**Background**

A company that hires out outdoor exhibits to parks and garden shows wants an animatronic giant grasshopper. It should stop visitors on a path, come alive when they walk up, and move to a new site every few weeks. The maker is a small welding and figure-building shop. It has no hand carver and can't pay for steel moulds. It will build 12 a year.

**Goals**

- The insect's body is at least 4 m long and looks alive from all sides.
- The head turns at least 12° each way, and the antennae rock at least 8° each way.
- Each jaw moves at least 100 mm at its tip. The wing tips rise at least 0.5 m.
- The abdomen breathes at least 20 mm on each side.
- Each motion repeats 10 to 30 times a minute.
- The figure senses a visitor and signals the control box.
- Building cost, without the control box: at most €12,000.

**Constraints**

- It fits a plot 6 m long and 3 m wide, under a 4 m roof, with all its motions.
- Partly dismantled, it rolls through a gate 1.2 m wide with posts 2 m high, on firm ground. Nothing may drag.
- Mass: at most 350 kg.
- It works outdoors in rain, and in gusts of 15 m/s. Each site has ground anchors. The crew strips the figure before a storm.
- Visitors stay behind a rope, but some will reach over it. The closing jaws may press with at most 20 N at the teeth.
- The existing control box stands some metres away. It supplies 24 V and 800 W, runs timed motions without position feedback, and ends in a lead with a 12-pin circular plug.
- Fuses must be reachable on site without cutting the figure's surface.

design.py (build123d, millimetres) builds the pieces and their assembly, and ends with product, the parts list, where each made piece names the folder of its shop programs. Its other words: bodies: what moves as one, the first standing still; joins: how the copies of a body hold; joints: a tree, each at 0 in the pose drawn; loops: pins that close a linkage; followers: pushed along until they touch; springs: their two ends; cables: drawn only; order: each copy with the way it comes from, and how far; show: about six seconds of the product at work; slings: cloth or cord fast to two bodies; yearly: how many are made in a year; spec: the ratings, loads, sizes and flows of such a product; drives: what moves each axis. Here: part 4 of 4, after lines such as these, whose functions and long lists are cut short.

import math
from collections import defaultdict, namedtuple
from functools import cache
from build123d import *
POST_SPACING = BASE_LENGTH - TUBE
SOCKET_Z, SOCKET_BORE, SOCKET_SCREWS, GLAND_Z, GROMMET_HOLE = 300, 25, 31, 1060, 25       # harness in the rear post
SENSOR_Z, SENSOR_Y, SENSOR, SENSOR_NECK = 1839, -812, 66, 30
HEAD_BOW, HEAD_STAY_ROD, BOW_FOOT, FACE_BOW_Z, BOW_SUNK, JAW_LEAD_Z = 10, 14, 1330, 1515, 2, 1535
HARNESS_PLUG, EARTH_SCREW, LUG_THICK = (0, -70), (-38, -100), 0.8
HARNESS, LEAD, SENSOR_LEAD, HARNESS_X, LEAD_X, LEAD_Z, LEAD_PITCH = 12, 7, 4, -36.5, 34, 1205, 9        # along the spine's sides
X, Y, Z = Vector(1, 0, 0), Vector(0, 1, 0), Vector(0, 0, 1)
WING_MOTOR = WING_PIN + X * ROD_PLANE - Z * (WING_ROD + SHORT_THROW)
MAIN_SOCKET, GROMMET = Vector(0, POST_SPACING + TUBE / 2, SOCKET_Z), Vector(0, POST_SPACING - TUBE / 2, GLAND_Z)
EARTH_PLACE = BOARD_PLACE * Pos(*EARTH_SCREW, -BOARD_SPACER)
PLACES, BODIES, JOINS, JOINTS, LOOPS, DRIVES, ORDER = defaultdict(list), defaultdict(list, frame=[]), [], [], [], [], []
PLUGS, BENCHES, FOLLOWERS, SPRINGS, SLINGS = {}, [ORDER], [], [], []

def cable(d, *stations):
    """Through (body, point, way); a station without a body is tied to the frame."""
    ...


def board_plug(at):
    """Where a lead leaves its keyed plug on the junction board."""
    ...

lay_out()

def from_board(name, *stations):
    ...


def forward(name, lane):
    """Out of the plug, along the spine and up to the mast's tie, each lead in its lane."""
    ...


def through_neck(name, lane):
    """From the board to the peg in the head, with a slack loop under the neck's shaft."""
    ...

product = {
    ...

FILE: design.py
    # The control box stands apart and is left out. It takes 110 or 220 V through a fuse and a 30 mA residual-current device, and holds the
    # supply, the sequencer, a 40 A MOSFET switch for each motor and a latching stop button, which drops the contactor in the 24 V rail.
    # Rail: 24 V, 33 A (800 W), of which the five motors together take 25 A; from the box through the main socket and the
    # 12 x 1.5 mm2 harness, on four cores, to the junction board.
    # Head, antenna, jaw, wing and flank motor: 5 A rated, 21 A stalled; each has a 7.5 A fuse, a freewheel diode and a capacitor on the
    # board, a 2 x 1.5 mm2 lead from its own plug, and a return core to its switch, which starts them one by one and limits each to 12 A.
    # Their worms hold: no brakes, no encoders.
    # Infrared sensor: 24 V, 20 mA, through a 1 A fuse and a 3 x 0.25 mm2 lead; its contact starts the sequencer.
    # Earth: the harness's green-yellow core goes past the board to a screw of its own in the frame, on bare metal.
    "cables": [
        cable(HARNESS, (MAIN_SOCKET - Y * 14, -Y), ((0, POST_SPACING - 20, SOCKET_Z + 40), Z), ((0, POST_SPACING + 14, GLAND_Z - 46), Z), (GROMMET, -Y),
              (GROMMET - Y * 60, -Y), ((HARNESS_X, 2400, 1160), (0, -1, 0.8)), ((HARNESS_X, 2300, LEAD_Z), -Y), ((HARNESS_X, 1080, LEAD_Z), -Y),
              ((HARNESS_X, 990, 1160), (0, -1, -0.8)), ((0, 900, 1112), -Y), (board_plug(HARNESS_PLUG), Z)),
        cable(3, (board_plug(HARNESS_PLUG) + (-4, 4, -3), (-1, 1, -0.5)), ((-38, 915, 1160), (0, 0.3, 1)), ((EARTH_PLACE * Pos(0, -17, 2.3)).position, -Y)),
        from_board("flank", ((40, 865, 1122), Y), ((LEAD_X, 1060, LEAD_Z), Y), ((LEAD_X, 1930, LEAD_Z), Y), ((LEAD_X, 2010, 1160), (0, 0.5, -1)),
                   ((10, 2035, 1060), -Z), PLUGS["flank"]),
        from_board("wing", ((70, 810, 1124), X), ((115, 810, 1180), Z), ((142, 680, 1310), (0, -1, 1)), ((142, WING_MOTOR.Y, 1408), Z), PLUGS["wing"]),
        from_board("head", *forward("head", 3), ((100, -30, 1460), (1, -1, 0.6)), PLUGS["head"]),
        from_board("jaw", *through_neck("jaw", 1), ("head", (22, -570, 1533), (-0.4, -1, 0.4)), ("head", (0, -635, JAW_LEAD_Z), -Y),
                   ("head", (0, -720, JAW_LEAD_Z), -Y), ("head", (0, -750, 1505), -Z), ("head", (0, -750, 1415), -Z), PLUGS["jaw"]),
        from_board("antenna", *through_neck("antenna", 0), ("head", (-115, -585, 1550), (-1, -0.4, 0.3)), ("head", (-182, -650, 1580), -Y), PLUGS["antenna"]),
        from_board("sensor", *through_neck("sensor", 2), ("head", (110, -610, 1560), (0.2, -1, 0.6)), ("head", (80, -720, 1690), (-0.4, -0.1, 1)),
                   ("head", (10, -732, 1805), (-0.3, 0, 1)), ("head", (0, SENSOR_Y + 45, SENSOR_Z), -Y))],
    "order": ORDER,
    "show": [{"move": {"head crank": 300, "antenna crank": 300, "jaw crank": 300, "wing crank": 150, "flank crank": 240}, "seconds": 2, "steady": True},
             {"move": {"head crank": 540, "antenna crank": 540, "jaw crank": 540, "wing crank": 270, "flank crank": 480}, "seconds": 2, "steady": True},
             {"move": {"head crank": 720, "antenna crank": 720, "jaw crank": 720, "wing crank": 360, "flank crank": 720}, "seconds": 2, "steady": True}],
    "spec": {"grams": 280000, "volts": 24, "watts": 800},
}
